Subject: Bare frame for a 6 inch filming quadcopter

Hello,

We supply airframes to builders of camera drones. They fit their own motors, electronics, straps and camera clips. We need a bare frame for an FPV filming quadcopter with four 6 inch (152.4 mm) propellers, about 150 a year. We can pay up to 120 euros a frame.

It carries a camera of up to 1.5 kg, always flown with a 0.8 kg battery, which also flies without the camera. Each propeller lifts up to 20 N, and the laden aircraft weighs 3.1 kg. The frame should weigh under 320 g and fit a case tray of 280 mm across by 250 mm fore and aft. Keep 20 mm or more between propeller tips.

The pilot must be able to tilt the filming camera at least 40 degrees nose up, by hand and without tools. Rotor buzz should not reach it through a hard contact. The aircraft must stand on a 10 degree slope, with or without that camera. It lives outdoors in damp grass, and in parked cars at up to 60 °C.

These have to fit:
- motors with M3 holes on 16 to 19 mm circles
- boards on a 30.5 mm square, M3, in a stack 20 mm high; the largest board is 44 across, 46 along and 8 high
- a video unit of 29 x 29 x 13 mm, with M2 holes on a 20 mm square
- a pilot's camera 19 mm wide, with M2 side screws
- two SMA antenna sockets
- 20 mm straps

A broken arm and a burnt board must each come out without taking the other apart.

Our maker is a small workshop for model aircraft parts. It has no budget for moulds, and one person assembles everything with hand tools.

Regards,
Purchasing

---

## What full thrust does to the frame

Below, x is to the right, y to the tail and z up, from the floor under the rotor centre.

Four propellers give 80 N.

- Camera: 80 × 1.5 / 3.1 = 39 N, taken as 40 N.
- Battery, flown without the camera: 80 × 0.8 / 1.6 = 40 N.
- Each arm: 20 N upward at its motor.

On the ground I allow 15 N on one foot, half the laden weight.

## Where motors, boards and battery go

| Question | Option | Result |
|---|---|---|
| Motor positions | square, 201 x 201 | 248 mm long, at the tray's limit; each arm about 9 mm longer than chosen |
| | square, 190 x 190 | only 38 mm between the front propellers, where the camera looks out |
| | **201 across, 177 along** | 48.6 mm at the front, 24.9 mm between tips fore and aft |
| Boards | above the hub | battery at least 26 mm higher |
| | **below the hub** | battery lies on the hub; boards come out sideways |
| Sheet | aluminium, same thickness | about 170 g of sheet parts doubles: roughly 450 g |
| | aluminium, half as thick | mass is right, but every hole loses half its bearing length |
| | carbon and epoxy | stiffest and strongest, but dearest, above all at 8 mm; kept for the crossbar |
| | **phenolic laminate** | carries the flight loads, and serves the price |

The arms therefore lie above the boards. Two upright side plates, 20 mm apart, hang from the hub and run from the pilot's camera to the battery rails.

## Arms that come off alone

All four arms are the same part, 8 mm thick; two lie turned over. Each is clamped between a 2.5 mm brace and the 3 mm main plate by two M3 screws, 28 mm apart.

The weakest section is at the outer screw, 86.7 mm from the motor: 20 × 86.7 / 100 mm³ = 17 MPa. I count on about 100 MPa from this sheet. With a modulus of 8 GPa the motor rises by about 1 mm.

Radial slots take motor circles from 16 to 19 mm. To change an arm, its two screws come out, the other six are slackened, and it slides outward. A rear arm's outer screw also releases an antenna mount.

## Hanging the body from the hub

The side plates stand in open slots of the main plate and bear on its underside. Two M2.5 screws, at y ±34.5, pull the body up through printed joining brackets.

With the battery over the rear bracket, the front one carries 40 × 84.5 / 79 = 43 N. Its standoff is 10 mm from the bracket's heel and the screw only 5 mm, so the screw sees 86 N. Its nut has about 15 mm² of print above it: 6 MPa. Tightening governs: 0.15 N m puts about 300 N on the M2.5 thread, or 20 MPa on the print. Whether it creeps under that at 60 °C is to be tested; if so, the screw must be tightened less, which its lock nut allows.

If a bracket breaks, a catch on each side plate, 0.3 mm above the main plate, and the rail pads' first lugs keep the body on.

## Tilting the camera by hand

Rows of holes for fixed angles would need a key. One long thumbscrew through both cage plates would squeeze the bushings between them. I use two thumbscrews that run into the ends of a fixed rod.

The cage turns on a 4.85 mm rod in polypropylene bushings. The lock rod is 40 mm ahead, pressed into two more bushings so that it cannot spin; one hand can tighten either screw. Each screw squeezes its cage plate between its neck and a steel washer on the rod's end, so the clamp does not load the bushings. The ends of the arc slots stop the cage at 0 and 45 degrees.

The thumbscrew heads are 6 mm long and end 2 mm outside the front propeller discs. Heads of 10 mm would give more grip, but reach almost 2 mm under the blades.

- Needed: 39 N at a lever of 50 mm, 2 N m.
- Available: 0.2 N m, all I count on from so short a head, gives about 330 N on an M3 thread. Four faces at a friction of 0.15 hold 4 × 330 × 0.15 × 0.04 = 8 N m.

The cage meets the body only through the four bushings. Polypropylene is itself a hard plastic, so the camera also needs rubber. EPDM strips, 2 mm thick, lie under it on the upper edges of the cage plates, and rubber tube covers the two rods that take its clips. The clips must fit round 6.6 mm.

At about 4 MPa the two strips, each 3 x 37.5 mm, give 4 × 225 / 2 = 450 N/mm. A 1.5 kg camera swings on them at about 87 Hz, while the rotors turn at over 200 Hz in hover. A lighter one swings faster: at 0.3 kg, 87 × √(1.5 / 0.3) = 195 Hz, where the rubber could add to the buzz. The damping test must therefore include the lightest camera.

## Standing on a slope

The side plates' lower edges form a keel from y -50.5 to 47, long enough at the tail for a battery without a camera. A crossbar, 131 mm over its ends, carries two rubber feet level with the keel, against rolling over. At 15 N on a foot, the crossbar sees 15 × 37 / 9.6 mm³ = 58 MPa at its screw hole.

A knock of 100 N makes that about 385 MPa. Phenolic laminate reaches its 100 MPa at only 26 N on a foot, less than the laden weight, and the aircraft could tip over with its propellers turning. The crossbar is therefore carbon laminate, at some cost; I count on about 500 MPa along its weave.

## Making 150 a year without moulds

A 3,000 euro mould, spread over one year, would add 20 euros a frame. Every shape therefore comes from sheet, bar or a printer.

| Pieces | Material | Process | What it asks of the shape |
|---|---|---|---|
| Arms, brace, main, side and cage plates, video adapter | phenolic laminate, 2 to 8 mm | routed | flat outlines, rounded inside corners |
| Crossbar | carbon and epoxy laminate, 2.5 mm | routed | the same, with the weave along the bar |
| Joining and leg brackets, rail pads, shrouds, antenna mounts, camera shims | PETG | filament printed | a flat face for the bed |
| Cage rods, lock rod | aluminium 6061-T6 | turned, anodised | rounds with tapped ends |
| Bushings | polypropylene | turned | seat and bore on one axis |
| Brace pad, rail grips, camera strips, feet | EPDM | laser cut from sheet | one outline each |

PETG keeps its shape in a hot car better than PLA. The socket screws are stainless for the damp.

Standoffs, thumbscrews, washers, spacers, rubber tube, nuts and screws are bought. All 46 socket screws take one 2 mm key. Those on laminate get threadlocker and 0.5 N m; those through a print go in dry, at 0.15 N m.

## Wires and boards

The board stack slides in through a window in the side plate, 37 mm high and 51 mm long at the largest board. That leaves 1 mm ahead of this board and 4 mm behind it. The video unit hangs under the stack on an adapter.

The battery lead passes a 10 x 6 mm slot behind the hub. Motor wires leave between shroud and main plate and run under the arms.

To change a board, both shrouds come off, with one screw each. Four stack screws are undone from below, and the stack slides out. The arms stay on.

## Order of assembly

1. Press the nuts into the main plate and fit the stack standoffs.
2. Build the body on the bench: side plates with bushings, standoffs, crossbar and leg brackets.
3. Hook its catches over the main plate's front, swing up the tail, and fit the joining brackets.
4. Add rail pads, board stack and shrouds.
5. Lay on arms and brace, then the rubber and the antenna mounts.
6. Fit rods, with rubber tube on the camera's two, then cage, camera strips and thumbscrews, and last the feet.

## Check against the brief

Besides the open points below, two tests still hold up the release: the damping of the camera's rubber, and 100 N on a foot. The second needs the crossbar mounted in the frame, because the side plates have only 2 mm above its slots. If they crack there, the crossbar must lie lower.

| Target | Verdict |
|---|---|
| 280 x 250 mm | met: 248 x 224 |
| under 320 g | met: 282 g |
| 20 mm between tips | met: 24.9 mm at the closest |
| 20 N a propeller, 1.5 kg camera, 0.8 kg battery | met by calculation, against about 100 MPa: 17 MPa in an arm, 40 × 13.8 / 14.7 mm³ = 38 MPa in the main plate's rear tongue |
| 40 degrees, no tools | met by the cage: 45 degrees; room between a tall camera and the battery to be tested |
| no hard contact to the camera | met by rubber strips under it and rubber tube between its clips and the cage rods; their damping to be tested |
| 10 degree slope | about 12 degrees estimated without the camera; to be tested. Met with it: with the battery over the rear bracket, the centre of mass is about 12 mm ahead of the rotor centre, 37 mm inside the line from keel to foot, and may lie 37 / tan 10° = 210 mm high |
| 60 °C, damp | to be tested |
| motors, boards, video unit, pilot's camera, sockets, straps | met: slots for 16 to 19 mm circles; 30.5 mm pattern, window as above; 20 mm pattern, 1 mm free under the unit; 19 mm and two 0.5 mm shims between plates 20 mm apart; two 6.5 mm holes; slots of 21 x 3 mm |
| arm and board separately | met |
| 120 euros | not costed, which the workshop's prices must settle before release; served by phenolic sheet for all but the crossbar, no moulds and one arm for four places |

Weak spots that stay open. The buyer has yet to choose between these arms and dearer carbon ones, and to give the camera's width and height:

- A knock of 100 N at a motor gives 87 MPa in the arm, close to the sheet's limit even without the notch effect of the screw hole, so the arm may break. Carbon laminate would cure it, but is dearest at the arms' 8 mm.
- Phenolic arms are much less stiff than carbon ones, so vibration needs a flight test.
- A camera wider than about 48 mm must stay clear of the propeller discs in height.
- At full tilt the camera leans back over the hub, so a tall one needs the battery set further aft.

design.py (build123d, millimetres) builds the pieces and their assembly, and ends with product, the parts list, where each made piece names the folder of its shop programs. Its other words: bodies: what moves as one, the first standing still; joins: how the copies of a body hold; joints: a tree, each at 0 in the pose drawn; after: joints that move first; holds_by: the pair that keeps a setting, or hand, or load; stops: copies that meet at the end of a range; order: each copy with the way it comes from, and how far; show: about six seconds of the product at work; comes_out: pulls right out; carries: the load of its use; yearly: how many are made in a year; spec: the ratings, loads, sizes and flows of such a product; tools: tool points with their payload. Part 1 of 2:

FILE: design.py
"""X is to the right, y to the tail, z up; the origin lies on the floor under the rotor centre."""
import math

from build123d import *


# Holes and fits
M3, M3_CLEAR, M3_CORE, M3_PITCH = 3, 3.2, 2.5, 0.5
M2_CLEAR, M25, M25_CLEAR = 2.2, 2.5, 2.7
PRINTED_CLEAR, PRINTED_M25_CLEAR = 3.4, 2.9  # M3 and M2.5 through a print
HEAD_ROOM = 6.2  # round an ISO 7380 M3 head
CSK_D = 6.8  # seat of an ISO 10642 M3 head
CLINCH_HOLE, CLINCH_D, CLINCH_H = 4.2, 6.3, 1.5  # M3 press nut
THIN_NUT, LOCK_NUT, TIE_NUT = (M3, 5.5, 1.5), (M3, 5.5, 2.4, 4), (M25, 5, 2, 2.75)  # ISO 4035 and ISO 10511: thread, across flats, height, and height over the nylon ring
PRESS, RUN, SLIP = 0.08, 0.07, 0.1
PLAY = 0.3  # beside a sheet, whose thickness strays by 0.2, and beside a print
INSIDE_R = 1.5  # smallest inside corner of a routed plate
STRAP_SLOT = (21, 3)  # for 20 mm straps

# Layers, from the floor up
PLATE_T, BRACE_T, ARM_T, PAD_T = 3, 2.5, 8, 1
DECK_Z = 56
ARM_Z = DECK_Z + PLATE_T
BRACE_Z = ARM_Z + ARM_T
BRACE_TOP = BRACE_Z + BRACE_T

# Arms; (u, v) runs outward along the arm from the motor axis, and across it
DIAGONAL, MOTOR_X = 268, 100.5
MOTOR_Y = math.sqrt((DIAGONAL / 2) ** 2 - MOTOR_X**2)
ROOT_X, ROOT_Y, ROOT_PITCH = 22, 5, 28  # inner arm screw, and from there to the outer one
ARM_ANGLE = math.degrees(math.atan2(MOTOR_Y - ROOT_Y, MOTOR_X - ROOT_X))
ROOT_U = -math.hypot(MOTOR_X - ROOT_X, MOTOR_Y - ROOT_Y)
ROOT_HALF, ROOT_END = 7, 6.5
ARM_EDGE = 0.5
SHAFT_HOLE = 7
MOTOR_CIRCLES = (16, 19)  # M3 motor patterns of 16 and 19 mm
FORK = (5.8, 0, 12.5)
ARM_SIDE = [(18.9, 14.4, 1.2), (14.6, 18.7, 1.2), (2.5, 8.6, 12), (-7, 11.9, 4), (-17, 5, 14)]


def on_arm(u, v=0.0):
    """The place in the plan of a point on the right rear arm."""
    p = Vector(MOTOR_X, MOTOR_Y) + Vector(u, v).rotate(Axis.Z, ARM_ANGLE)
    return p.X, p.Y


def four(x, y):
    """A place and its mirror images: right rear, left rear, left front, right front."""
    return [(x, y), (-x, y), (-x, -y), (x, -y)]


INNER_SCREWS, OUTER_SCREWS = four(ROOT_X, ROOT_Y), four(*on_arm(ROOT_U + ROOT_PITCH))
ARM_SCREWS = INNER_SCREWS + OUTER_SCREWS

# Brace and its pad; corners are (x, y, radius)
FINGER_U, FINGER_HALF, WAIST_Y, FLANK_X = -80.3, 6.2, 10.5, 33.6
BRACE_QUARTER = [(FLANK_X, 5.9, 9), (*on_arm(FINGER_U, -FINGER_HALF), 2), (*on_arm(FINGER_U, FINGER_HALF), 2), (15.5, WAIST_Y, 9)]
PAD_FRONT = [(14.5, -9, 8), (23, -15.3, 9), (FLANK_X, -6.8, 2)]

# Body
BODY_IN = 10  # the side plates stand 20 apart
BODY_OUT = BODY_IN + PLATE_T
POST_Y = 19.5  # ends of the side plates' notch for the hub
CATCH_Y, CATCH_Z, CATCH_R = -26.5, ARM_Z + PLAY, 2.6  # the notch runs on under the pivot, so that a catch of each side plate reaches over the main plate and backs up the front bracket
STACK = 30.5  # flight controller pattern, 30.5 x 30.5, M3
STACK_SCREWS = four(STACK / 2, STACK / 2)
TONGUE_Y, TIE_Y = 38.5, 34.5  # floor of the notch in the end of the main plate's tongue, and the tongue's screw into the joining bracket
LEAD_SLOT_Y, LEAD_SLOT = 25.7, (10, 6)  # for the battery lead; its webs carry the rear tongue
DECK_FINGER_HALF = 7.6
SLOT_IN, SLOT_OUT = BODY_IN - SLIP, BODY_OUT + PLAY
SLOT_ENDS = (-CATCH_Y - 1, POST_Y - INSIDE_R - PLAY)  # of the side plates' front and rear slots, from the middle
DECK_FLANK = [(34.5, 7.2, 8), (*on_arm(FINGER_U, -DECK_FINGER_HALF), 3), (*on_arm(FINGER_U, DECK_FINGER_HALF), 3), (27.5, 22, 4), (19, 25, 6), (17, 40, 2.5), (SLOT_OUT, 40, 1)]
DECK_TONGUE = [(SLOT_IN, 45, 0.8), (7.7, 45, 1), (6.7, TONGUE_Y, INSIDE_R)]

# Standoffs and rods, at (y, z)
STANDOFF_D, KNURL_LAND = 5, 0.5
STANDOFF_KNURL = (14, 24, 0.2)  # teeth, rows, depth
RAIL_Y, RAIL_PITCH, RAIL_Z, RAIL_TOP = 23.5, 29.5, 65.5, BRACE_TOP
RAIL_POSTS = [(RAIL_Y + k * RAIL_PITCH, RAIL_Z) for k in range(3)]
KEEL_Z = 4.3
BROW_POST, CHIN_POST, LEG_POST = (-16.5, 68.5), (-51, KEEL_Z), (-20.5, KEEL_Z)
JOIN_POST, HEEL_POST = (39.5, 50.5), (45, KEEL_Z)
FRAME_POSTS = [BROW_POST, CHIN_POST, HEEL_POST]
JOIN_POSTS = [JOIN_POST, (-JOIN_POST[0], JOIN_POST[1])]
CLAD_POSTS = [LEG_POST, *RAIL_POSTS]
CLAD_T = 3  # print under a screw's head
CLAD_X = BODY_OUT + CLAD_T

# Camera cage
PIVOT, LOCK_R, TILT = (-25.5, 72.5), 40, 45  # the cage tilts nose up, and the thumbscrews run in arcs of LOCK_R
LOCK = (PIVOT[0] - LOCK_R, PIVOT[1])
CAMERA_ROD_PITCH, CAMERA_ROD_Z = 18, 75.5
CAMERA_RODS = [(PIVOT[0] - LOCK_R / 2 + k * CAMERA_ROD_PITCH / 2, CAMERA_ROD_Z) for k in (1, -1)]
CAGE_IN = 15
CAGE_OUT = CAGE_IN + PLATE_T
CAGE_TOP, CAGE_BOTTOM = 82, 62.5
CAGE_BEAM = [(-70, CAGE_BOTTOM, 0), (-25, CAGE_BOTTOM, 4), (-18.5, 69, 5), (-18.5, 74.5, 5), (-26.5, CAGE_TOP, 1.5), (-73, CAGE_TOP, 7.5), (-73, 71, 0)]
FIN_R, FIN_W, FIN_ROOT_R = 41.2, 14.2, 3.5
TICKS, TICK_STEP, TICK_DEPTH = 5, 10, 0.4
CAGE_STRAP, HOLLOW_HALF = (-45, 67.2), 7.5  # the camera strap's slot, in line with the hollow between the side plates' lugs
BUSH_BORE, BUSH_SEAT, BUSH_L, BUSH_FLANGE, BUSH_NOSE = 5, 8, 4.4, 12, 0.9  # bore and seat are reamed H7
BUSH_FLANGE_T = CAGE_IN - BODY_OUT - PLAY  # the cage plates never squeeze the flanges; the lock rod holds the cage sideways
WASHER_D, WASHER_T = 9, 0.8  # ISO 7093 M3: spreads the lock rod's end over the arc slot
WASHER_WELL, WASHER_WELL_H = WASHER_D + PLAY, WASHER_T  # keeps the washer captive in the flange
LOCK_HALF = CAGE_IN - WASHER_T
ROD_D, ROD_THREAD, ROD_DRILLED = BUSH_BORE - PRESS - RUN, 9, 11  # a pressed bushing's bore closes by its interference, and the pivot rod runs in what is left
LOCK_ROD_D, LOCK_KNURL_L = BUSH_BORE + PRESS, 5  # the lock rod is pressed in, a straight knurl on its last end, so that it neither turns nor slides
END_EDGE = 0.3
KNOB_D, KNOB_H, NECK_D, NECK_H, KNOB_WELL, KNOB_WELL_H = 12, 4, 6.5, 2, 9, 2  # neck and knob end outside the front propeller discs
KNOB_KNURL = (30, 6, 0.35)
STRIP_Y, STRIP_T = (-65, -27.5), 2  # rubber under the camera, on the straight part of the cage plates' upper edges
ROD_SLEEVE = (6.6, 2 * (CAGE_IN - PLAY), ROD_D - PRESS / 2)  # 4 x 6 rubber tube, as stretched over a camera rod: outside, length, bore
STUD_L = 10

# Pilot camera seat: 19 mm body, M2 side screws
EYE, EYE_WIDTH = (-81, 55.5), 19
SHIM_D, SHIM_T = 14, BODY_IN - EYE_WIDTH / 2
PEG_D, PEG_L, PEG_R, PEG_ANGLE, GLUE_GAP = 2, 3.8, 4.8, 150, 0.1  # the pegs stand proud of the side plate

# Crossbar and feet
BAR_Z, BAR_T = 9, 2.5
BAR_TOP = BAR_Z + BAR_T
BAR_NOSE, BAR_FRONT, BAR_REAR, BAR_END = -14, -3.8, 7.2, 65.5
BAR_SCREW = (23.6, 1)
FOOT_X, FOOT_Y, FOOT_W, FOOT_TOP = 50.5, -1.3, 8, 18
FOOT_NECK, FOOT_SQUEEZE = (59.5, 63.5), 0.05  # the foot's jaws slide over the bar, until its neck snaps in behind the barbs of the bar's fork
PRONG_W, BARB = 2.5, 0.7
PRONG = [(BAR_END, FOOT_W / 2 + PRONG_W, 1), (BAR_END, FOOT_W / 2 + PLAY, 0.5), (FOOT_NECK[1] + 1, FOOT_W / 2 - BARB, 0.5), (FOOT_NECK[1] - PLAY, FOOT_W / 2, INSIDE_R),
         (FOOT_NECK[0] - INSIDE_R, FOOT_W / 2, INSIDE_R)]
BAR_HALF = [(BODY_OUT + 0.5, BAR_NOSE, 3), (19.5, -7, 8), (27, BAR_FRONT, 12), (50, BAR_FRONT, 8), (57, FOOT_Y - PRONG[0][1], 4),
            *((x, FOOT_Y - y, r) for x, y, r in PRONG), *((x, FOOT_Y + y, r) for x, y, r in reversed(PRONG)), (57, FOOT_Y + PRONG[0][1], 8), (50, BAR_REAR, 8)]
JAWS = (BAR_Z + FOOT_SQUEEZE, BAR_TOP - FOOT_SQUEEZE)
FOOT_SIDE = [(FOOT_X, 7, 1), (58, 0, 3), (63.5, 0, 2), (BAR_END, 6, 1), (FOOT_NECK[1], BAR_Z - 0.5, 1), (FOOT_NECK[1], BAR_TOP + 0.5, 1), (BAR_END, 14.5, 1),
             (BAR_END, FOOT_TOP, 1.5), (60, FOOT_TOP, 2), (56, 15, 3), (FOOT_X, 15, 1.5),
             (FOOT_X, JAWS[1], 1), (FOOT_NECK[0], JAWS[1], 0.5), (FOOT_NECK[0], JAWS[0], 0.5), (FOOT_X, JAWS[0], 1)]
LEG_FLANGE_T, LEG_BOSS_D, LEG_NUT_Z = 2, 9, 7.3  # the nut is trapped in a boss under the flange
KEY_WAY = 4  # lets a straight key past the leg bracket to the stack screw
LEG_EAR = [(-25, 0.5, 3), (-(STACK + KEY_WAY) / 2, 0.5, 3), (-(STACK + KEY_WAY) / 2, BAR_TOP, 1), (-25, BAR_TOP, 1)]
LEG_NOSE = [(BODY_OUT, -21, 0), (CLAD_X, -21, 0), (19, -18, 3)]
LEG_FLANGE = [*LEG_NOSE, (19, -5, 4), (28.5, BAR_FRONT, 4), (28.5, 5.8, 4), (BODY_OUT, BAR_REAR, 0)]
LEG_WEB = [*LEG_NOSE, (19, BAR_NOSE, 0), (BODY_OUT, BAR_NOSE, 0)]

# Board stack, from the main plate down; sizes are across, along and high
ESC, VIDEO_UNIT = (44, 46, 8), (29, 29, 13)  # a 55 to 65 A speed controller lies on top, and a flight controller of up to 38 x 42 under it
STACK_POST_D, STACK_POST_L = 4, 6  # slim, to pass the side plates
STACK_WASHER = (7, 0.5)  # ISO 7089 M3
SPACER_D, STACK_H = 6, 20  # the boards and their grommets take the place of the four spacers
STACK_TOP = DECK_Z - STACK_POST_L - STACK_WASHER[1]
ADAPTER_T, ADAPTER_R, ADAPTER_REAR, ADAPTER_WINDOW = 2, 2.9, 20.5, 14
ADAPTER_Z = STACK_TOP - STACK_H - ADAPTER_T
VIDEO_PATTERN, VIDEO_Y, VIDEO_CSK = 20, 3, 4  # 20 x 20, M2 countersunk (ISO 7046); the unit hangs under the adapter, turned by 45 degrees to clear the screws
BAY_AIR = 1
BAY_Y, BAY_TOP, BAY_SILL = ESC[1] / 2 + BAY_AIR, STACK_TOP + BAY_AIR, ADAPTER_Z - VIDEO_UNIT[2] - BAY_AIR
ESC_FLOOR = STACK_TOP - ESC[2] - BAY_AIR
SILL_FRONT, TAB_Y = -21, 27  # the window's edge at the shroud's hook, and behind the controller's battery tabs

# Side plate: the rounds (y, z, radius) that its edge runs along; hollow ones are negative
KEEL_END = (47, 8, 8)  # the keel runs on under the battery, so that the aircraft stands without its camera
SIDE_ROUNDS = [
    (-50.5, 6, 6), KEEL_END, (57.5, 47, 9), (72, 48.5, -5), (85, 61, 8), (93.5, 61, 1.2), (92, 64.3, -2), (90.7, RAIL_TOP - 1.3, 1.3), (POST_Y + 4, RAIL_TOP - 4, 4),
    (POST_Y - INSIDE_R, DECK_Z + 0.7, -INSIDE_R), (14.5, DECK_Z - 1, 1), (-14.5, DECK_Z - 1, 1),
    (CATCH_Y, CATCH_Z - CATCH_R, -CATCH_R), (-POST_Y - 1, CATCH_Z + 1, 1), (INSIDE_R - POST_Y, 62, -INSIDE_R),
    (*BROW_POST, 5), (*PIVOT, 6.8), (CAGE_STRAP[0] + HOLLOW_HALF, 70.5, -5), (CAGE_STRAP[0] - HOLLOW_HALF, 70.5, -5), (*LOCK, 7.3),
    (-95, 92, -25), (-81.5, 56.5, 12.3), (-84, 51.7, 9), (-79, 28.5, -14)]
BOARD_WINDOW = [(SILL_FRONT, BAY_SILL, 2), (BAY_Y, BAY_SILL, 2), (BAY_Y, 36, 4), (TAB_Y, ESC_FLOOR - 1, 3), (TAB_Y, BAY_TOP, INSIDE_R),
                (-BAY_Y, BAY_TOP, INSIDE_R), (-BAY_Y, 27, 4), (SILL_FRONT, 23, 4)]  # the whole stack slides in through it
NOSE_WINDOW = [(-56.8, 26, INSIDE_R), (-53.5, 26, INSIDE_R), (-53.5, 34, 8), (-45, 43, 3), (-45, 49.5, 2.5), (-66, 49.5, 2.5), (-56.8, 34, 8)]
CHIN_WINDOW = [(-45, 13.5, 2), (-39.5, 13.5, 2), (-39.5, 28, 2), (-45, 28, 2)]
NOSE_SLOT_AT, NOSE_SLOT = (-58.5, 56.5), (18, 5)
SIDE_STRAPS = [((CHIN_POST[0] + LEG_POST[0]) / 2, 5.2), *((RAIL_Y + k * RAIL_PITCH, 64.5) for k in (0.5, 1.5))]
ACCESSORY_D, ACCESSORY_HOLES = 3, [(51, 58.5), (58, 52), (64, 52), (80, 58), (-83.5, 51)]
TIE_HOLES = [(-73.5, 71.5), (-32.5, 24)]

# Joining bracket: its screw goes right through, into a trapped lock nut
JOIN_HEEL, JOIN_BOTTOM, TIE_NUT_Z, TIE_L = 29.5, 44, 47, 16
JOIN_ROUNDS = [(JOIN_HEEL + 2, JOIN_BOTTOM + 2, 2), (JOIN_POST[0] - 2, JOIN_BOTTOM + 2, 2), (*JOIN_POST, 4.5), (JOIN_POST[0] + 0.5, DECK_Z - 0.5, 0.5), (JOIN_HEEL + 0.5, DECK_Z - 0.5, 0.5)]
JOIN_BORE, JOIN_HALF = STANDOFF_D - 0.04, BODY_IN - SLIP  # the bore is reamed; a smooth standoff is pressed in, and bears over the whole width

# Battery rail pad, and the rubber grip that covers it and the side plate's edge
LEDGE_X, LEDGE_Y, LEDGE_T, GRIP_R = (10.3, 22.4), (26, 84), 1.6, 0.5
LUG_R, COVE_R, SPINE_H = 4, 6, 3.2  # a spine joins the lugs above the strap slots
LUG_PLAN = [(BODY_OUT, RAIL_Y - LUG_R, 0), (CLAD_X, RAIL_Y - LUG_R, 0), (CLAD_X + 0.5, LEDGE_Y[0], 4), (LEDGE_X[1], LEDGE_Y[0], 0), (LEDGE_X[1], LEDGE_Y[1], 0),
            (20, LEDGE_Y[1], 0), (CLAD_X, RAIL_POSTS[-1][0] + LUG_R, 0), (BODY_OUT, RAIL_POSTS[-1][0] + LUG_R, 0)]

# Antenna mount: SMA socket, 6.5 mm hole and 8 mm hexagon
MOUNT_REACH, MOUNT_W, MOUNT_H, MOUNT_ANGLE = 14, 11.5, 7, ARM_ANGLE - 90
SMA_HOLE, SMA_HEX, SMA_HEX_H = 6.5, 8.2, 3
MOUNT_WELL, MOUNT_WELL_H = 8.4, 3  # takes a 5.5 mm nut driver
LIP_W, LIP_H = 3, 2  # a lip along the main plate's far edge keeps the mount from turning

# Shroud: each facet goes through three points (x, y, z), anticlockwise from outside
SHROUD_WALL, SHROUD_X, SHROUD_TOP, SHROUD_BOTTOM, HOOD_Z = 1.4, 24.5, 53, 13.3, 19.5
PROW = [(BODY_OUT, -32.5, 43), (BODY_OUT, -24, 13), (19.5, -29, 43)]
STEM = [(BODY_OUT, -31.8, 43), (BODY_OUT, -23.3, 13), (20, -31.8, 43)]  # blunts the prow's edge
CROWN = [(19.6, -28, 42), (18.6, -28, 22), (SHROUD_X, 1, 42)]
FLANK = [(SHROUD_X, 0, 42), (SHROUD_X, 0, 22), (SHROUD_X, 20, 42)]
STERN = [(SHROUD_X, 27, 42), (SHROUD_X, 27, 22), (BODY_OUT, 41, 42)]
HOOD = [PROW, STEM, CROWN, FLANK, STERN,
        [(BODY_OUT, -32.5, 44), (19.5, -29, 44), (BODY_OUT, -28, 53)],
        [(BODY_OUT, -31.8, 44), (20, -31.8, 44), (BODY_OUT, -27.3, 53)],
        [(SHROUD_X, 28, 42), (SHROUD_X, 17, 22), (BODY_OUT, 42, 42)],
        [(20, 35, 42), (20, 35, 22), (BODY_OUT, 35, 42)],
        [(20.3, -18, 23), (17.3, -18, HOOD_Z), (SHROUD_X, 10, 22.5)]]
CHEEK = [FLANK, [(21, -16, 42), (21, -16, 22), (SHROUD_X, -10, 42)], [(SHROUD_X, 0, 40), (21, 0, 37), (SHROUD_X, 10, 40)],
         [(BODY_OUT, -18, 42), (BODY_OUT, -18, 22), (20, -18, 42)], [(20, 10, 42), (20, 10, 22), (BODY_OUT, 10, 42)]]  # swells over the speed controller
SKIRT = [PROW, STEM, [(15, -21, 20), (15, -21, 12), (23.5, 7, 20)], [(23.5, 7, 20), (23.5, 7, 12), (BODY_OUT, 20, 20)]]
VENT = [(-10.5, 26, 1), (-4.5, 26, 1), (-4.5, 32.5, 2), (-8.5, 36, 1), (-10.5, 36, 1)]
INLET_AT, INLET = (16.8, 35), (13, 1.5)  # in the prow, at (x, z)
WIRE_PORT = [(-BAY_Y, ESC_FLOOR, 1), (-10.5, ESC_FLOOR, 1), (-10.5, BAY_TOP, 1), (-BAY_Y, BAY_TOP, 1)]  # for the speed controller's front corner and the front motor's wires
PANEL, PANEL_DEPTH = [(-21.5, 24, 1), (-3, 24, 1), (-3, 33, 2), (-9, 37.5, 2), (-21.5, 39, 1)], 0.4
RIBS, RIB_W = [-18.5, -13], 1.2  # upright in the panel
SHROUD_SCREW, BOSS_D = (30.5, 31), 10  # into a press nut of its own
HOOK_Z, HOOK_H, HOOK_T, HOOK_REACH = 16, 5, 1.6, 1.5  # catches behind the board window's front edge
SHROUD_BLOCK = (20, 100)  # the block that the facets are cut from


def outline(corners):
    """A face from corners (x, y, radius)."""
    with BuildSketch() as sketch:
        with BuildLine():
            FilletPolyline([c[:2] for c in corners], radius=[c[2] for c in corners], close=True)
        make_face()
    face = sketch.face()
    return face if face.normal_at().Z > 0 else -face


def both_sides(half):
    """The corners of a right half, followed by their mirror images."""
    return half + [(-x, y, r) for x, y, r in reversed(half)]


def all_round(front, rear):
    """The corners of a whole outline from two quarters, both given as at the right rear."""
    return both_sides([(x, -y, r) for x, y, r in reversed(front)] + rear)


def wrapped(rounds):
    """A face whose edge runs anticlockwise along rounds (x, y, radius) and the tangents between them."""
    tangents = []
    for (x0, y0, r0), (x1, y1, r1) in zip(rounds, rounds[1:] + rounds[:1]):
        heading = math.atan2(y1 - y0, x1 - x0) - math.asin((r1 - r0) / math.hypot(x1 - x0, y1 - y0))
        out = Vector(math.sin(heading), -math.cos(heading))
        tangents.append((Vector(x0, y0) + out * r0, Vector(x1, y1) + out * r1))
    with BuildSketch() as sketch:
        with BuildLine():
            for (start, end), (following, _) in zip(tangents, tangents[1:] + tangents[:1]):
                Line(start, end)
                TangentArc(end, following, tangent=(end - start).normalized())
        make_face()
    return sketch.face()


def make_arm():
    slope = math.radians(ARM_ANGLE)
    flat_u = lambda v: ROOT_U - (ROOT_Y - SLIP / 4 + v * math.cos(slope)) / math.sin(slope)
    flat_v = (ROOT_END * math.sin(slope) - ROOT_Y + SLIP / 4) / math.cos(slope)
    root = [(ROOT_U - ROOT_END, ROOT_HALF, 5), (ROOT_U - ROOT_END, flat_v, 2), (flat_u(-ROOT_HALF), -ROOT_HALF, 2)]  # front and rear arm meet on a flat
    with BuildPart() as arm:
        with BuildSketch():
            add(outline([FORK, *ARM_SIDE, *root, *((u, -v, r) for u, v, r in reversed(ARM_SIDE))]))
        extrude(amount=ARM_T)
        chamfer(arm.edges().filter_by(Plane.XY), ARM_EDGE)
        with BuildSketch():
            Circle(SHAFT_HOLE / 2)
            with PolarLocations(sum(MOTOR_CIRCLES) / 4, 4, start_angle=45):
                SlotCenterToCenter((MOTOR_CIRCLES[1] - MOTOR_CIRCLES[0]) / 2, M3_CLEAR)
            with Locations((ROOT_U, 0), (ROOT_U + ROOT_PITCH, 0)):
                Circle(M3_CLEAR / 2)
        extrude(amount=ARM_T, mode=Mode.SUBTRACT)
    return arm.part


def make_brace():
    with BuildPart() as brace:
        with BuildSketch():
            add(outline(all_round(BRACE_QUARTER, BRACE_QUARTER)))
        extrude(amount=BRACE_T)
        with Locations(Plane.XY.offset(BRACE_T)), Locations(*ARM_SCREWS):
            CounterSinkHole(M3_CLEAR / 2, CSK_D / 2, counter_sink_angle=90)
    return brace.part


def make_brace_pad():
    with BuildPart() as pad:
        with BuildSketch():
            add(outline(both_sides(PAD_FRONT + BRACE_QUARTER)))
            with Locations(*INNER_SCREWS, *OUTER_SCREWS[:2]):
                Circle(CSK_D / 2 + SLIP, mode=Mode.SUBTRACT)
        extrude(amount=PAD_T)
    return pad.part


def make_rail_grip():
    with BuildPart() as grip:
        with BuildSketch():
            RectangleRounded(LEDGE_X[1] - LEDGE_X[0], LEDGE_Y[1] - LEDGE_Y[0], GRIP_R)
        extrude(amount=PAD_T)
    return grip.part


def make_camera_strip():
    with BuildPart() as strip:
        with BuildSketch():
            RectangleRounded(PLATE_T, STRIP_Y[1] - STRIP_Y[0], GRIP_R)
        extrude(amount=STRIP_T)
    return strip.part


def make_main_plate():
    front, rear = ([*DECK_FLANK, (SLOT_OUT, end, INSIDE_R), (SLOT_IN, end, INSIDE_R), *DECK_TONGUE] for end in SLOT_ENDS)
    with BuildPart() as plate:
        with BuildSketch():
            add(outline(all_round(front, rear)))
            with Locations((0, LEAD_SLOT_Y)):
                SlotOverall(*LEAD_SLOT, mode=Mode.SUBTRACT)
        extrude(amount=PLATE_T)
        with Locations(*ARM_SCREWS):
            Hole(CLINCH_HOLE / 2)
        with Locations(*STACK_SCREWS):
            Hole(M3_CLEAR / 2)
        with Locations((0, TIE_Y), (0, -TIE_Y)):
            Hole(M25_CLEAR / 2)
    return plate.part


def make_side_plate():
    bar_slot = BAR_T + PLAY
    with BuildPart() as plate:
        with BuildSketch():
            add(wrapped(SIDE_ROUNDS))
            for window in (BOARD_WINDOW, NOSE_WINDOW, CHIN_WINDOW):
                add(outline(window), mode=Mode.SUBTRACT)
            with Locations(NOSE_SLOT_AT):
                SlotOverall(*NOSE_SLOT, mode=Mode.SUBTRACT)
            with Locations(*SIDE_STRAPS):
                SlotOverall(*STRAP_SLOT, mode=Mode.SUBTRACT)
            with Locations(((BAR_NOSE + BAR_REAR) / 2, BAR_TOP - bar_slot / 2)):
                SlotCenterToCenter(BAR_REAR - BAR_NOSE + PLAY, bar_slot, mode=Mode.SUBTRACT)  # the crossbar bears on its upper edge
        extrude(amount=PLATE_T)
        with Locations(*FRAME_POSTS, *JOIN_POSTS, *CLAD_POSTS):
            Hole(M3_CLEAR / 2)
        with Locations(PIVOT, LOCK):
            Hole(BUSH_SEAT / 2)
        with Locations(SHROUD_SCREW):
            Hole(CLINCH_HOLE / 2)
        with Locations(*ACCESSORY_HOLES):
            Hole(ACCESSORY_D / 2)
        with Locations(EYE):
            Hole(M2_CLEAR / 2)
            with PolarLocations(PEG_R, 2, start_angle=PEG_ANGLE):
                Hole(PEG_D / 2)
        with Locations(*TIE_HOLES):
            Hole(PEG_D / 2)
    return plate.part


def make_cage_plate():
    with BuildPart() as plate:
        with BuildLine(mode=Mode.PRIVATE) as fin:
            CenterArc(PIVOT, FIN_R, 180, TILT)
        with BuildLine(mode=Mode.PRIVATE) as track:
            CenterArc(PIVOT, LOCK_R, 180, TILT)
        with BuildSketch() as side:
            add(outline(CAGE_BEAM))
            SlotArc(fin.edge(), FIN_W)
            fillet(side.vertices().sort_by_distance((PIVOT[0] - FIN_R + FIN_W / 2, CAGE_BOTTOM))[0], FIN_ROOT_R)
            fillet(side.vertices().sort_by_distance((LOCK[0] - FIN_W / 2, CAMERA_ROD_Z))[0], FIN_ROOT_R)
            with Locations(PIVOT), PolarLocations(FIN_R + FIN_W / 2 + INSIDE_R - TICK_DEPTH, TICKS, 180, TICKS * TICK_STEP):
                Circle(INSIDE_R, mode=Mode.SUBTRACT)  # a tick for each step of tilt
            SlotArc(track.edge(), M3_CLEAR, mode=Mode.SUBTRACT)
            with Locations(CAGE_STRAP):
                SlotOverall(*STRAP_SLOT, mode=Mode.SUBTRACT)
        extrude(amount=PLATE_T)
        with Locations(PIVOT, *CAMERA_RODS):
            Hole(M3_CLEAR / 2)
    return plate.part


def make_crossbar():
    with BuildPart() as bar:
        with BuildSketch():
            add(outline(both_sides(BAR_HALF)))
        extrude(amount=BAR_T)
        with Locations(BAR_SCREW, (-BAR_SCREW[0], BAR_SCREW[1])):
            Hole(M3_CLEAR / 2)
    return bar.part


def make_video_adapter():
    half = STACK / 2 + ADAPTER_R
    with BuildPart() as adapter:
        with BuildSketch():
            add(outline(both_sides([(half, -half, ADAPTER_R), (half, ADAPTER_REAR, ADAPTER_R)])))
            with Locations((0, VIDEO_Y)):
                Circle(ADAPTER_WINDOW / 2, mode=Mode.SUBTRACT)
        extrude(amount=ADAPTER_T)
        with Locations(*STACK_SCREWS):
            Hole(M3_CLEAR / 2)
        with Locations((0, VIDEO_Y, ADAPTER_T)), PolarLocations(VIDEO_PATTERN / math.sqrt(2), 4):
            CounterSinkHole(M2_CLEAR / 2, VIDEO_CSK / 2, counter_sink_angle=90)
    return adapter.part


def tapped_rod(d, length):
    with BuildPart() as rod:
        Cylinder(d / 2, length, align=(Align.CENTER, Align.CENTER, Align.MIN))
        chamfer(rod.edges().filter_by(GeomType.CIRCLE), END_EDGE)
        with Locations(Plane.XY.offset(length), -Plane.XY):
            Hole(M3_CORE / 2, ROD_DRILLED)
            Hole(M3 / 2, ROD_THREAD)
    return rod.part


def make_cage_rod():
    return tapped_rod(ROD_D, 2 * CAGE_IN)


def make_lock_rod():
    return tapped_rod(LOCK_ROD_D, 2 * LOCK_HALF)


def make_bushing():
    with BuildPart() as bush:
        with BuildSketch():
            Circle((BUSH_SEAT + PRESS) / 2)
        extrude(amount=-BUSH_L)
        chamfer(bush.edges().sort_by(Axis.Z)[0], BUSH_NOSE)
        with BuildSketch():
            Circle(BUSH_FLANGE / 2)
        extrude(amount=BUSH_FLANGE_T)
        with Locations((0, 0, BUSH_FLANGE_T)):
            Hole(WASHER_WELL / 2, WASHER_WELL_H)
        with Locations((0, 0, BUSH_FLANGE_T - WASHER_WELL_H)):
            CounterSinkHole(BUSH_BORE / 2, BUSH_BORE / 2 + END_EDGE, counter_sink_angle=90)
    return bush.part


def make_joining_bracket():
    with BuildPart() as bracket:
        with BuildSketch(Plane.YZ):
            add(wrapped(JOIN_ROUNDS))
            with Locations(JOIN_POST):
                Circle(JOIN_BORE / 2, mode=Mode.SUBTRACT)
        extrude(amount=JOIN_HALF, both=True)
        chamfer(bracket.edges().filter_by(GeomType.CIRCLE).filter_by(lambda e: e.is_closed), END_EDGE)
        with Locations((0, TIE_Y, DECK_Z)):
            Hole(PRINTED_M25_CLEAR / 2)
        with BuildSketch(Plane.XY.offset(TIE_NUT_Z)), Locations((0, TIE_Y)):
            RegularPolygon(TIE_NUT[1] / 2 + SLIP, 6, major_radius=False)
        extrude(amount=JOIN_BOTTOM - TIE_NUT_Z, mode=Mode.SUBTRACT)
    return bracket.part


def make_leg_bracket_right():
    with BuildPart() as bracket:
        with BuildSketch(Plane.YZ.offset(BODY_OUT)):
            add(outline(LEG_EAR))
        extrude(amount=CLAD_T)
        with BuildSketch(Plane.XY.offset(BAR_Z)):
            add(outline(LEG_FLANGE))
        extrude(amount=-LEG_FLANGE_T)
        with BuildSketch(Plane.XY.offset(BAR_Z)):
            add(outline(LEG_WEB))
        extrude(amount=BAR_T)
        with Locations((*BAR_SCREW, BAR_Z)):
            Cylinder(LEG_BOSS_D / 2, BAR_Z - LEG_NUT_Z + THIN_NUT[2], align=(Align.CENTER, Align.CENTER, Align.MAX))
            Hole(PRINTED_CLEAR / 2)
        with BuildSketch(), Locations((BODY_OUT, -STACK / 2)):
            SlotCenterToCenter(STACK - 2 * BODY_OUT, KEY_WAY)
        extrude(amount=BAR_TOP, mode=Mode.SUBTRACT)
        with BuildSketch(Plane.XY.offset(LEG_NUT_Z)), Locations(BAR_SCREW):
            RegularPolygon(THIN_NUT[1] / 2 + SLIP, 6, major_radius=False)
        extrude(amount=-LEG_NUT_Z, mode=Mode.SUBTRACT)
        with Locations(Plane.YZ.offset(BAR_SCREW[0])), Locations(LEG_POST):
            CounterBoreHole(PRINTED_CLEAR / 2, HEAD_ROOM / 2, BAR_SCREW[0] - CLAD_X)
    return bracket.part


def make_rail_pad_right():
    """Its first lug stands on the main plate, and so bears the body's tail in flight."""
    under = RAIL_TOP - LEDGE_T
    with BuildPart() as pad:
        with BuildSketch(Plane.YZ.offset(BODY_OUT)):
            with Locations(*RAIL_POSTS):
                Circle(LUG_R)
                Rectangle(2 * LUG_R, RAIL_TOP - RAIL_Z, align=(Align.CENTER, Align.MIN))
            with Locations(RAIL_POSTS[0]):
                Rectangle(2 * LUG_R, RAIL_Z - ARM_Z, align=(Align.CENTER, Align.MAX))
            with Locations((RAIL_Y, RAIL_TOP)):
                Rectangle(2 * RAIL_PITCH, SPINE_H, align=(Align.MIN, Align.MAX))
        extrude(amount=LEDGE_X[1] - BODY_OUT)
        with BuildSketch(Plane.XZ):
            with Locations((CLAD_X, under)):
                RectangleRounded(4 * COVE_R, 4 * COVE_R, COVE_R, align=(Align.MIN, Align.MAX))
        extrude(amount=-2 * LEDGE_Y[1], mode=Mode.SUBTRACT)
        with BuildSketch():
            add(outline(LUG_PLAN))
        extrude(amount=RAIL_TOP, mode=Mode.INTERSECT)
        with Locations((BODY_OUT, LEDGE_Y[0], under)):
            Box(LEDGE_X[1] - BODY_OUT, LEDGE_Y[1] - LEDGE_Y[0], LEDGE_T, align=Align.MIN)
        with Locations(Plane.YZ.offset(LEDGE_X[1])), Locations(*RAIL_POSTS):
            CounterBoreHole(PRINTED_CLEAR / 2, HEAD_ROOM / 2, LEDGE_X[1] - CLAD_X)
    return pad.part


def faceted(facets, z0, z1, inset=0.0):
    """What lies outside the side plate, between two heights, and by inset behind all the facets."""
    with BuildPart() as block:
        with Locations((BODY_OUT, 0, z0)):
            Box(*SHROUD_BLOCK, z1 - z0, align=(Align.MIN, Align.CENTER, Align.MIN))
        for a, b, c in facets:
            split(bisect_by=Plane(a, z_dir=(Vector(b) - Vector(a)).cross(Vector(c) - Vector(a))).offset(-inset), keep=Keep.BOTTOM)
    return block.part


def make_shroud_right():
    """Open above for the motor wires, and below for the air."""
    hood = lambda inset: faceted(HOOD, SHROUD_BOTTOM, SHROUD_TOP, inset)
    cheek = lambda inset: faceted(CHEEK, SHROUD_BOTTOM, SHROUD_TOP, inset)
    skirt = lambda inset: faceted(SKIRT, SHROUD_BOTTOM, HOOD_Z + 5, inset)
    side, through = Plane.YZ.offset(BODY_OUT), SHROUD_BLOCK[0]
    neck, lip = SILL_FRONT + PLAY, BODY_IN - PLAY
    with BuildPart() as bosses:
        with BuildSketch(side):
            with Locations(SHROUD_SCREW):
                Circle(BOSS_D / 2)
            with Locations((neck + HOOK_T, HOOK_Z)):
                Rectangle(BOSS_D, HOOK_H, align=(Align.MAX, Align.MIN))
        extrude(amount=through)
    with BuildPart() as panel:
        with BuildSketch(side):
            add(outline(PANEL))
            with Locations(*((y, 0) for y in RIBS)):
                Rectangle(RIB_W, SHROUD_TOP, align=(Align.CENTER, Align.MIN), mode=Mode.SUBTRACT)
        extrude(amount=through)
        add(hood(PANEL_DEPTH), mode=Mode.SUBTRACT)
    with BuildPart() as room:
        for shell in (hood, cheek, skirt):
            add(shell(SHROUD_WALL))
        add(bosses.part, mode=Mode.SUBTRACT)
    with BuildPart() as shroud:
        add(hood(0))
        add(panel.part, mode=Mode.SUBTRACT)
        add(cheek(0))
        add(skirt(0))
        add(room.part, mode=Mode.SUBTRACT)
        with BuildSketch(side):
            add(outline(VENT))
            add(outline(WIRE_PORT))
        extrude(amount=through, mode=Mode.SUBTRACT)
        with BuildSketch(Plane.XZ.offset(-SILL_FRONT)), Locations(INLET_AT):
            SlotOverall(*INLET, rotation=90)
        extrude(amount=through, mode=Mode.SUBTRACT)
        with Locations(side.offset(through)), Locations(SHROUD_SCREW):
            CounterBoreHole(PRINTED_CLEAR / 2, HEAD_ROOM / 2, through - CLAD_T)
        with BuildSketch(Plane.XY.offset(HOOK_Z)):
            Polygon((BODY_OUT, neck), (BODY_OUT, neck + HOOK_T), (lip - HOOK_T, neck + HOOK_T), (lip - HOOK_T, neck - HOOK_REACH),
                    (lip - PLAY, neck - HOOK_REACH), (lip, neck - HOOK_REACH + PLAY), (lip, neck), align=None)
        extrude(amount=HOOK_H)
    return shroud.part


def mirrored(right):
    with BuildPart() as left:
        add(right)
        mirror(about=Plane.YZ, mode=Mode.REPLACE)
    return left.part


def make_leg_bracket_left():
    return mirrored(make_leg_bracket_right())


def make_rail_pad_left():
    return mirrored(make_rail_pad_right())


def make_shroud_left():
    return mirrored(make_shroud_right())


def make_antenna_mount():
    lip = DECK_FINGER_HALF + SLIP
    with BuildPart() as mount:
        with BuildSketch(), Locations((MOUNT_REACH, 0)):
            Circle(MOUNT_W / 2)
            Rectangle(MOUNT_REACH + lip + LIP_W, MOUNT_W, align=(Align.MAX, Align.CENTER))
        extrude(amount=-MOUNT_H)
        with BuildSketch(), Locations((-lip, 0)):
            Rectangle(LIP_W, MOUNT_W, align=(Align.MAX, Align.CENTER))
        extrude(amount=LIP_H)
        chamfer(mount.edges().group_by(Axis.X)[0].sort_by(Axis.Z)[0], LIP_W)
        CounterBoreHole(PRINTED_CLEAR / 2, CLINCH_D / 2 + 2 * SLIP, CLINCH_H + SLIP)
        with Locations((MOUNT_REACH, 0)):
            Hole(SMA_HOLE / 2)
        with BuildSketch(Plane.XY.offset(-MOUNT_H)):
            Circle(MOUNT_WELL / 2)
        extrude(amount=MOUNT_WELL_H, mode=Mode.SUBTRACT)
        with BuildSketch(Plane.XY.offset(-MOUNT_H)), Locations((MOUNT_REACH, 0)):
            RegularPolygon(SMA_HEX / 2, 6, major_radius=False)
        extrude(amount=SMA_HEX_H, mode=Mode.SUBTRACT)
    return mount.part


def make_camera_shim():
    with BuildPart() as shim:
        with BuildSketch():
            Circle(SHIM_D / 2)
            Circle(M2_CLEAR / 2, mode=Mode.SUBTRACT)
        extrude(amount=-SHIM_T)
        with BuildSketch(), PolarLocations(PEG_R, 2):
            Circle(PEG_D / 2 - GLUE_GAP)
        extrude(amount=PEG_L)
        chamfer(shim.edges().group_by(Axis.Z)[-1], END_EDGE)
    return shim.part


def make_foot():
    with BuildPart() as foot:
        with BuildSketch():
            add(outline(FOOT_SIDE))
        extrude(amount=FOOT_W)
    return foot.part


def screw(d, length, head, socket_af, socket_depth, dome=None):
    """A socket screw, its shank to -z; head: corners (r, z) from the shank to the rim of its top."""
    top = dome[-1][1] if dome else head[-1][1]
    with BuildPart() as part:
        with BuildSketch(Plane.XZ):
            with BuildLine():
                Polyline((0, top), (0, -length), (0.4 * d, -length), (d / 2, 0.1 * d - length), *head)
                if dome:
                    ThreePointArc(head[-1], *dome)
                Line(dome[-1] if dome else head[-1], (0, top))
            make_face()
        revolve(axis=Axis.Z)
        with BuildSketch(Plane.XY.offset(top)):
            RegularPolygon(socket_af / 2, 6, major_radius=False)
        extrude(amount=-socket_depth, mode=Mode.SUBTRACT)
    return part.part


def make_button_screw(length):
    """ISO 7380, M3."""
    return screw(M3, length, [(M3 / 2, 0), (2.85, 0), (2.85, 0.3)], 2, 1.1, dome=[(2.15, 1.15), (1.25, 1.65)])


def make_countersunk_screw(length):
    """ISO 10642, M3."""
    return screw(M3, length, [(M3 / 2, -1.86), (3.36, 0)], 2, 1.2)


def make_cap_screw():
    """ISO 4762, M2.5."""
    return screw(M25, TIE_L, [(M25 / 2, 0), (2.25, 0), (2.25, 2.25), (2, 2.5)], 2, 1.4)


def knurled(d, z0, z1, teeth, rows, depth):
    """A round from z0 to z1 under a diamond knurl: rows of little pyramids."""
    def point(i, row):
        crest = (i + row) % 2 and 0 < row < rows
        return Vector(d / 2 - (0 if crest else depth), 0, z0 + (z1 - z0) * row / rows).rotate(Axis.Z, i * 180 / teeth)

    flanks = [[point(i, row) for i in range(2 * teeth)] for row in (0, rows)]
    for row in range(rows):
        for i in range(2 * teeth):
            a, b, c, e = point(i, row), point(i + 1, row), point(i + 1, row + 1), point(i, row + 1)
            flanks += [(a, b, e), (b, c, e)] if (i + row) % 2 else [(a, b, c), (a, c, e)]
    return Solid(Shell([Face(Wire.make_polygon(flank)) for flank in flanks])).fix()


def make_standoff():
    """Knurled round standoff, M3 x 20, as sold for such frames."""
    length = 2 * BODY_IN
    with BuildPart() as post:
        add(knurled(STANDOFF_D, KNURL_LAND, length - KNURL_LAND, *STANDOFF_KNURL))
        with Locations((0, 0, KNURL_LAND / 2), (0, 0, length - KNURL_LAND / 2)):
            Cylinder(STANDOFF_D / 2, KNURL_LAND)
        Hole(M3 / 2)
    return post.part


def make_thumbscrew():
    """M3 steel stud in a knurled aluminium head with a neck."""
    top = NECK_H + KNOB_H
    with BuildPart() as thumbscrew:
        add(knurled(KNOB_D, NECK_H, top, *KNOB_KNURL))
        Cylinder(NECK_D / 2, NECK_H, align=(Align.CENTER, Align.CENTER, Align.MIN))
        Cylinder(M3 / 2, STUD_L, align=(Align.CENTER, Align.CENTER, Align.MAX))
        chamfer(thumbscrew.edges().sort_by(Axis.Z)[0], END_EDGE)
        with Locations((0, 0, top)):
            Hole(KNOB_WELL / 2, KNOB_WELL_H)
    return thumbscrew.part


def make_nut(d, af, height, over_ring=None):
    """A hexagon nut, with or without a nylon ring."""
    with BuildPart() as nut:
        Cylinder(af / math.sqrt(3), height, align=(Align.CENTER, Align.CENTER, Align.MIN))
        chamfer(nut.edges().filter_by(GeomType.CIRCLE), END_EDGE)
        with BuildSketch():
            RegularPolygon(af / 2, 6, major_radius=False)
        extrude(amount=height, mode=Mode.INTERSECT)
        if over_ring:
            with Locations((0, 0, height)):
                Cone(0.47 * af, 0.4 * af, over_ring - height, align=(Align.CENTER, Align.CENTER, Align.MIN))
        Hole(d / 2)
    return nut.part


def make_sleeve(d, length, bore):
    """A washer, a spacer or a smooth standoff."""
    with BuildPart() as sleeve:
        Cylinder(d / 2, length, align=(Align.CENTER, Align.CENTER, Align.MIN))
        Hole(bore / 2)
    return sleeve.part


def make_press_nut():
    with BuildPart() as nut:
        Cylinder(CLINCH_D / 2, CLINCH_H, align=(Align.CENTER, Align.CENTER, Align.MIN))
        Cylinder(CLINCH_HOLE / 2, 0.9, align=(Align.CENTER, Align.CENTER, Align.MAX))
        Hole(M3 / 2)
    return nut.part


SIDES = (1, -1)  # right, left


def across(side, x, at=(0, 0)):
    """On the given side, x from the middle, at (y, z), with the piece's z pointing outward."""
    return Location((side * x, *at), (0, side * 90, 0))


def upright(x):
    """A plate drawn in (y, z), its first face at x."""
    return Plane.YZ.offset(x).location


def arm_place(x, y):
    """The arms of one diagonal lie turned over."""
    heading = math.degrees(math.atan2(math.copysign(MOTOR_Y - ROOT_Y, y), math.copysign(MOTOR_X - ROOT_X, x)))
    return Location((x, y, ARM_Z + ARM_T / 2), (0, 0, heading)) * Rot(0 if x * y > 0 else 180, 0, 0) * Pos(0, 0, -ARM_T / 2)

if __name__ == "__main__":
    arm, side_plate, cage_plate = make_arm(), make_side_plate(), make_cage_plate()
    standoff, cage_rod, thumbscrew, bushing = make_standoff(), make_cage_rod(), make_thumbscrew(), make_bushing()
    joining_bracket, antenna_mount, camera_shim, foot = make_joining_bracket(), make_antenna_mount(), make_camera_shim(), make_foot()
    stub_screw, short_screw, long_screw, stack_screw = (make_button_screw(length) for length in (6, 8, 12, 25))
    arm_screw, mount_screw, tie_screw = make_countersunk_screw(16), make_countersunk_screw(22), make_cap_screw()
    thin_nut, lock_nut, tie_nut, press_nut = make_nut(*THIN_NUT), make_nut(*LOCK_NUT), make_nut(*TIE_NUT), make_press_nut()
    washer, stack_washer, spacer = make_sleeve(WASHER_D, WASHER_T, M3_CLEAR), make_sleeve(*STACK_WASHER, M3_CLEAR), make_sleeve(SPACER_D, STACK_H, M3_CLEAR)
    smooth_standoff, stack_standoff, rail_grip = make_sleeve(STANDOFF_D, 2 * BODY_IN, M3), make_sleeve(STACK_POST_D, STACK_POST_L, M3), make_rail_grip()
    rod_sleeve, camera_strip = make_sleeve(*ROD_SLEEVE), make_camera_strip()
    mounts = [Location((x, y, DECK_Z), (0, 0, heading)) for (x, y), heading in zip(OUTER_SCREWS, (MOUNT_ANGLE, 180 - MOUNT_ANGLE))]
    assembly = Compound(children=[
        Pos(0, 0, DECK_Z) * make_main_plate(),  # Main plate-1
        *[arm_place(x, y) * arm for x, y in four(MOTOR_X, MOTOR_Y)],  # Arm
        Pos(0, 0, BRACE_Z) * make_brace(),  # Brace-1
        Pos(0, 0, BRACE_TOP) * make_brace_pad(),  # Brace pad-1
        *[upright(x) * side_plate for x in (BODY_IN, -BODY_OUT)],  # Side plate
        *[upright(x) * cage_plate for x in (CAGE_IN, -CAGE_OUT)],  # Cage plate
        Pos(0, 0, BAR_Z) * make_crossbar(),  # Crossbar-1
        Pos(0, 0, ADAPTER_Z) * make_video_adapter(),  # Video adapter-1
        *[across(1, -BODY_IN, at) * standoff for at in FRAME_POSTS + CLAD_POSTS],  # Standoff
        *[across(1, -BODY_IN, at) * smooth_standoff for at in JOIN_POSTS],  # Bracket standoff
        *[across(1, -CAGE_IN, at) * cage_rod for at in (PIVOT, *CAMERA_RODS)],  # Cage rod
        across(1, -LOCK_HALF, LOCK) * make_lock_rod(),  # Lock rod-1
        *[across(s, LOCK_HALF, LOCK) * washer for s in SIDES],  # Lock washer
        *[across(s, BODY_OUT, at) * bushing for s in SIDES for at in (PIVOT, LOCK)],  # Bushing
        *[across(s, CAGE_OUT, LOCK) * thumbscrew for s in SIDES],  # Thumbscrew
        *[Rot(0, 0, turn) * joining_bracket for turn in (0, 180)],  # Joining bracket
        Pos() * make_leg_bracket_right(),  # Leg bracket right-1
        Pos() * make_leg_bracket_left(),  # Leg bracket left-1
        Pos() * make_rail_pad_right(),  # Rail pad right-1
        Pos() * make_rail_pad_left(),  # Rail pad left-1
        *[Pos(s * sum(LEDGE_X) / 2, sum(LEDGE_Y) / 2, RAIL_TOP) * rail_grip for s in SIDES],  # Rail grip
        *[Pos(s * (CAGE_IN + PLATE_T / 2), sum(STRIP_Y) / 2, CAGE_TOP) * camera_strip for s in SIDES],  # Camera strip
        *[across(1, PLAY - CAGE_IN, at) * rod_sleeve for at in CAMERA_RODS],  # Rod sleeve
        Pos() * make_shroud_right(),  # Shroud right-1
        Pos() * make_shroud_left(),  # Shroud left-1
        *[place * antenna_mount for place in mounts],  # Antenna mount
        *[upright(s * BODY_IN) * Location(EYE, PEG_ANGLE) * Rot(90 - s * 90, 0, 0) * camera_shim for s in SIDES],  # Camera shim
        *[Location((0, FOOT_Y, 0), (0, 0, turn)) * Plane.XZ.offset(-FOOT_W / 2).location * foot for turn in (0, 180)],  # Foot
        *[Pos(x, y, BRACE_TOP) * arm_screw for x, y in INNER_SCREWS + OUTER_SCREWS[2:]],  # Arm screw
        *[Pos(x, y, BRACE_TOP) * mount_screw for x, y in OUTER_SCREWS[:2]],  # Long arm screw
        *[Location((x, y, DECK_Z), (180, 0, 0)) * press_nut for x, y in ARM_SCREWS],  # Press nut
        *[across(s, BODY_OUT, at) * short_screw for s in SIDES for at in FRAME_POSTS + JOIN_POSTS],  # Body screw
        *[across(s, CLAD_X, at) * long_screw for s in SIDES for at in CLAD_POSTS],  # Pad screw
        *[across(s, CLAD_X, SHROUD_SCREW) * short_screw for s in SIDES],  # Shroud screw
        *[across(-s, -BODY_IN, SHROUD_SCREW) * press_nut for s in SIDES],  # Shroud nut
        *[across(s, CAGE_OUT, at) * short_screw for s in SIDES for at in (PIVOT, *CAMERA_RODS)],  # Cage screw
        *[Pos(s * BAR_SCREW[0], BAR_SCREW[1], BAR_TOP) * stub_screw for s in SIDES],  # Crossbar screw
        *[Location((s * BAR_SCREW[0], BAR_SCREW[1], LEG_NUT_Z), (180, 0, 0)) * thin_nut for s in SIDES],  # Crossbar nut
        *[Pos(0, s * TIE_Y, ARM_Z) * tie_screw for s in SIDES],  # Bracket screw
        *[Location((0, s * TIE_Y, TIE_NUT_Z), (180, 0, 0)) * tie_nut for s in SIDES],  # Bracket nut
        *[Pos(x, y, ARM_Z) * stub_screw for x, y in STACK_SCREWS],  # Board screw
        *[Pos(x, y, DECK_Z - STACK_POST_L) * stack_standoff for x, y in STACK_SCREWS],  # Stack standoff
        *[Pos(x, y, STACK_TOP) * stack_washer for x, y in STACK_SCREWS],  # Stack washer
        *[Pos(x, y, STACK_TOP - STACK_H) * spacer for x, y in STACK_SCREWS],  # Stack spacer
        *[Location((x, y, ADAPTER_Z), (180, 0, 0)) * stack_screw for x, y in STACK_SCREWS],  # Stack screw
        *[place * Location((0, 0, MOUNT_WELL_H - MOUNT_H), (180, 0, 0)) * lock_nut for place in mounts],  # Mount nut
    ])


def copies(name, *numbers):
    return [f"{name}-{n}" for n in numbers]


def put(names, way=None, travel=30, **more):
    """One step of the assembly."""
    return {"put": names, **({"from": way, "travel": travel} if way else {}), **more}


def tapped_ends(length):
    """The M3 threads of a bought standoff."""
    return [{"male": False, "d": M3, "pitch": M3_PITCH, "from": [0, 0, z], "to": [0, 0, length / 2]} for z in (0, length)]


UP, DOWN = [0, 0, 1], [0, 0, -1]
PHENOLIC = {"material": "phenolic laminate", "finish": "#383436 plastic"}
CARBON = {"material": "carbon fibre laminate", "finish": "#2b2a2d plastic"}
RUBBER = {"material": "rubber EPDM", "finish": "#3c393d rubber"}
PETG = {"material": "PETG", "finish": "#414044 plastic"}
ANODISED = {"material": "aluminium 6061-T6", "finish": "#2c2b2e anodised"}
STAINLESS = {"material": "stainless steel 304", "finish": "stainless steel"}
MADE = {
    **dict.fromkeys(["Arm", "Brace", "Main plate", "Side plate", "Cage plate", "Video adapter"], PHENOLIC),
    "Crossbar": CARBON,
    **dict.fromkeys(["Joining bracket", "Leg bracket right", "Leg bracket left", "Rail pad right", "Rail pad left",
                     "Shroud right", "Shroud left", "Antenna mount", "Camera shim"], PETG),
    **dict.fromkeys(["Cage rod", "Lock rod"], ANODISED),
    "Bushing": {"material": "PP", "finish": "black plastic"},
    **dict.fromkeys(["Brace pad", "Rail grip", "Camera strip"], RUBBER),
    "Foot": {**RUBBER, "finish": "black rubber"},
}
CAMERA_SEAT, BATTERY_SEAT = copies("Cage plate", 1, 2), ["Rail pad right-1", "Rail pad left-1", "Brace-1"]
HANDS = [(1, "right", 1), (2, "left", -1)]
BRACKETS = [(1, 1), (2, -1)]  # copy, and the way along y that it comes from
CORNERS = range(1, 5)
LOOSE, OUT = 360, 360 * (STUD_L - PLATE_T - WASHER_T) / M3_PITCH
SWING = {"at": [0, -POST_Y - 1, CATCH_Z + 1], "axis": [1, 0, 0], "angle": -20}  # the body's catches hook over the main plate's front, and its tail swings up

product = {
    "name": "RR 6 inch quadcopter frame",
    "yearly": 150,
    "pieces": {
        **{name: {"folder": name.lower().replace(" ", "_"), **stuff} for name, stuff in MADE.items()},
        "Arm screw": {"bought": "ISO10642 M3x16", **STAINLESS},
        "Long arm screw": {"bought": "ISO10642 M3x22", **STAINLESS},
        "Body screw": {"bought": "ISO7380 M3x8", **STAINLESS},
        "Cage screw": {"bought": "ISO7380 M3x8", **STAINLESS},
        "Crossbar screw": {"bought": "ISO7380 M3x6", **STAINLESS},
        "Shroud screw": {"bought": "ISO7380 M3x8", **STAINLESS},
        "Pad screw": {"bought": "ISO7380 M3x12", **STAINLESS},
        "Board screw": {"bought": "ISO7380 M3x6", **STAINLESS},
        "Stack screw": {"bought": "ISO7380 M3x25", **STAINLESS},
        "Bracket screw": {"bought": f"ISO4762 M2.5x{TIE_L}", **STAINLESS},
        "Standoff": {"bought": "knurled aluminium standoff M3 x 20, 5 round, female both ends", **ANODISED, "grams": 0.7, "threads": tapped_ends(2 * BODY_IN)},
        "Bracket standoff": {"bought": "smooth aluminium standoff M3 x 20, 5 round, female both ends", **ANODISED, "grams": 0.7, "threads": tapped_ends(2 * BODY_IN)},
        "Stack standoff": {"bought": "stainless steel standoff M3 x 6, 4 round, female both ends", **STAINLESS, "grams": 0.3, "threads": tapped_ends(STACK_POST_L)},
        "Stack spacer": {"bought": "round spacer M3 x 20, bore 3.2, outside 6, nylon", "material": "PA6", "finish": "black plastic", "grams": 0.46},
        "Stack washer": {"bought": "ISO7089 M3"},
        "Thumbscrew": {"bought": "knurled thumb screw M3 x 10, with collar, head 12 x 6", "finish": ANODISED["finish"], "grams": 1.7,
                       "threads": [{"male": True, "d": M3, "pitch": M3_PITCH, "from": [0, 0, 0], "to": [0, 0, -STUD_L]}]},
        "Lock washer": {"bought": "large or penny washer ISO7093 M3, 9 x 0.8, zinc steel", "finish": "zinc steel", "grams": 0.35},
        "Rod sleeve": {"bought": "rubber tube EPDM 4 x 6, cut to 29.4", **RUBBER, "grams": 0.6},
        **dict.fromkeys(["Press nut", "Shroud nut"], {"bought": "CLINCH M3"}),  # broaching nuts, whose serrated shank cuts into the laminate
        "Bracket nut": {"bought": "ISO10511 M2.5"},
        "Crossbar nut": {"bought": "ISO4035 M3"},
        "Mount nut": {"bought": "ISO10511 M3"},
    },
    "bodies": {
        "frame": ["Main plate-1"],
        "cage": copies("Cage plate", 1, 2) + copies("Cage rod", 1, 2, 3) + copies("Cage screw", *range(1, 7)) + copies("Camera strip", 1, 2) + copies("Rod sleeve", 1, 2),
        **{f"{hand} thumbscrew": [f"Thumbscrew-{n}"] for n, hand, _ in HANDS},
    },
    "joins": [
        *[[name, "Main plate-1", "press"] for name in copies("Press nut", *range(1, 9))],
        *[[f"Shroud nut-{n}", f"Side plate-{n}", "press"] for n in (1, 2)],
        *[[f"Bushing-{n}", f"Side plate-{(n + 1) // 2}", "press"] for n in range(1, 5)],  # and the cage plate shuts its flange in
        *[[f"Camera shim-{n}", f"Side plate-{n}", "glue"] for n in (1, 2)],
        *[["Lock rod-1", bushing, "press"] for bushing in copies("Bushing", 2, 4)],
        *[[f"Bracket standoff-{n}", f"Joining bracket-{n}", "press"] for n in (1, 2)],
        *[[f"Foot-{n}", "Crossbar-1", "snap"] for n in (1, 2)],
        ["Brace pad-1", "Brace-1", "glue"],  # the rubber is self-adhesive
        *[[f"Rail grip-{n}", f"Rail pad {hand}-1", "glue"] for n, hand, _ in HANDS],
        *[[f"Camera strip-{n}", f"Cage plate-{n}", "glue"] for n in (1, 2)],
        *[[f"Rod sleeve-{n}", f"Cage rod-{n + 1}", "press"] for n in (1, 2)],
    ],
    "joints": [
        *[{"name": f"{hand} lock", "type": "screw", "on": "frame", "moves": f"{hand} thumbscrew", "at": [s * CAGE_OUT, *LOCK], "axis": [s, 0, 0],
           "pitch": M3_PITCH, "range": [0, OUT], "comes_out": True} for _, hand, s in HANDS],
        {"name": "tilt", "type": "hinge", "on": "frame", "moves": "cage", "at": [0, *PIVOT], "axis": [-1, 0, 0], "range": [0, TILT],
         "after": {"right lock": LOOSE, "left lock": LOOSE}, "holds_by": ["Thumbscrew-1", "Cage plate-1"]},
    ],
    "stops": [{"joint": "tilt", "at": at, "between": ["Cage plate-1", "Thumbscrew-1"]} for at in (0, TILT)],
    "order": [
        put(["Main plate-1"]),
        put(copies("Press nut", *range(1, 9)), DOWN, 10),
        put(copies("Board screw", *CORNERS), UP, 10),
        put(copies("Stack standoff", *CORNERS), DOWN, 10),
        *[step for n, hand, s in HANDS for step in (
            {"group": f"{hand} side", "steps": [put([f"Side plate-{n}"]), put(copies("Bushing", 2 * n - 1, 2 * n), [s, 0, 0], 10),
                                                put([f"Camera shim-{n}", f"Shroud nut-{n}"], [-s, 0, 0], 10)]},
            {"group": f"{hand} leg", "steps": [put([f"Leg bracket {hand}-1"]), put([f"Crossbar nut-{n}"], DOWN, 10)]})],
        {"group": "body", "steps": [
            put(["@right side"]),
            put(copies("Standoff", 1, 2, 3, 4), [-1, 0, 0]),
            put(copies("Body screw", 1, 2, 3), [1, 0, 0], 15),
            put(["@left side"], [-1, 0, 0]),
            put(copies("Body screw", 6, 7, 8), [-1, 0, 0], 15),
            put(["Crossbar-1"], [1, 0, 0], 90),
            *[put([f"@{hand} leg"], DOWN, 20) for _, hand, _ in HANDS],
            *[put([f"Pad screw-{4 * n - 3}"], [s, 0, 0], 25) for n, _, s in HANDS],
            put(copies("Crossbar screw", 1, 2), UP, 15)]},
        put(["@body"], turn=SWING, path=[[0, -70, 0], [0, 0, -80]]),
        *[step for n, way in BRACKETS for step in (
            {"group": f"bracket {n}", "steps": [put([f"Joining bracket-{n}"]), put([f"Bracket nut-{n}"], DOWN, 10), put([f"Bracket standoff-{n}"], [1, 0, 0], 25)]},
            put([f"@bracket {n}"], path=[[0, way * 28, 0], [0, 0, -70]]))],
        *[put(copies("Body screw", 5 * n - 1, 5 * n), [s, 0, 0], 15) for n, _, s in HANDS],
        put(copies("Bracket screw", 1, 2), UP, 25),
        put(copies("Standoff", 5, 6, 7), UP),
        *[put([f"Rail pad {hand}-1"], [s, 0, 0], 60) for _, hand, s in HANDS],
        *[put(copies("Pad screw", *range(4 * n - 2, 4 * n + 1)), [s, 0, 0], 25) for n, _, s in HANDS],
        {"group": "stack", "steps": [put(["Video adapter-1"]), put(copies("Stack screw", *CORNERS), DOWN), put(copies("Stack spacer", *CORNERS), UP),
                                     put(copies("Stack washer", *CORNERS), UP, 10)]},
        put(["@stack"], path=[[0, 0, -3], [50, 0, 0]]),  # its four screws are then driven from below, beside the keel
        *[put([f"Shroud {hand}-1"], path=[[s * PLAY, HOOK_REACH - SLIP, 0], [s * 40, 0, 0]]) for _, hand, s in HANDS],
        *[put([f"Shroud screw-{n}"], [s, 0, 0], 25) for n, _, s in HANDS],
        put(copies("Arm", 1, 2), UP),
        put(copies("Arm", 3, 4), UP),
        put(["Brace-1"], UP),
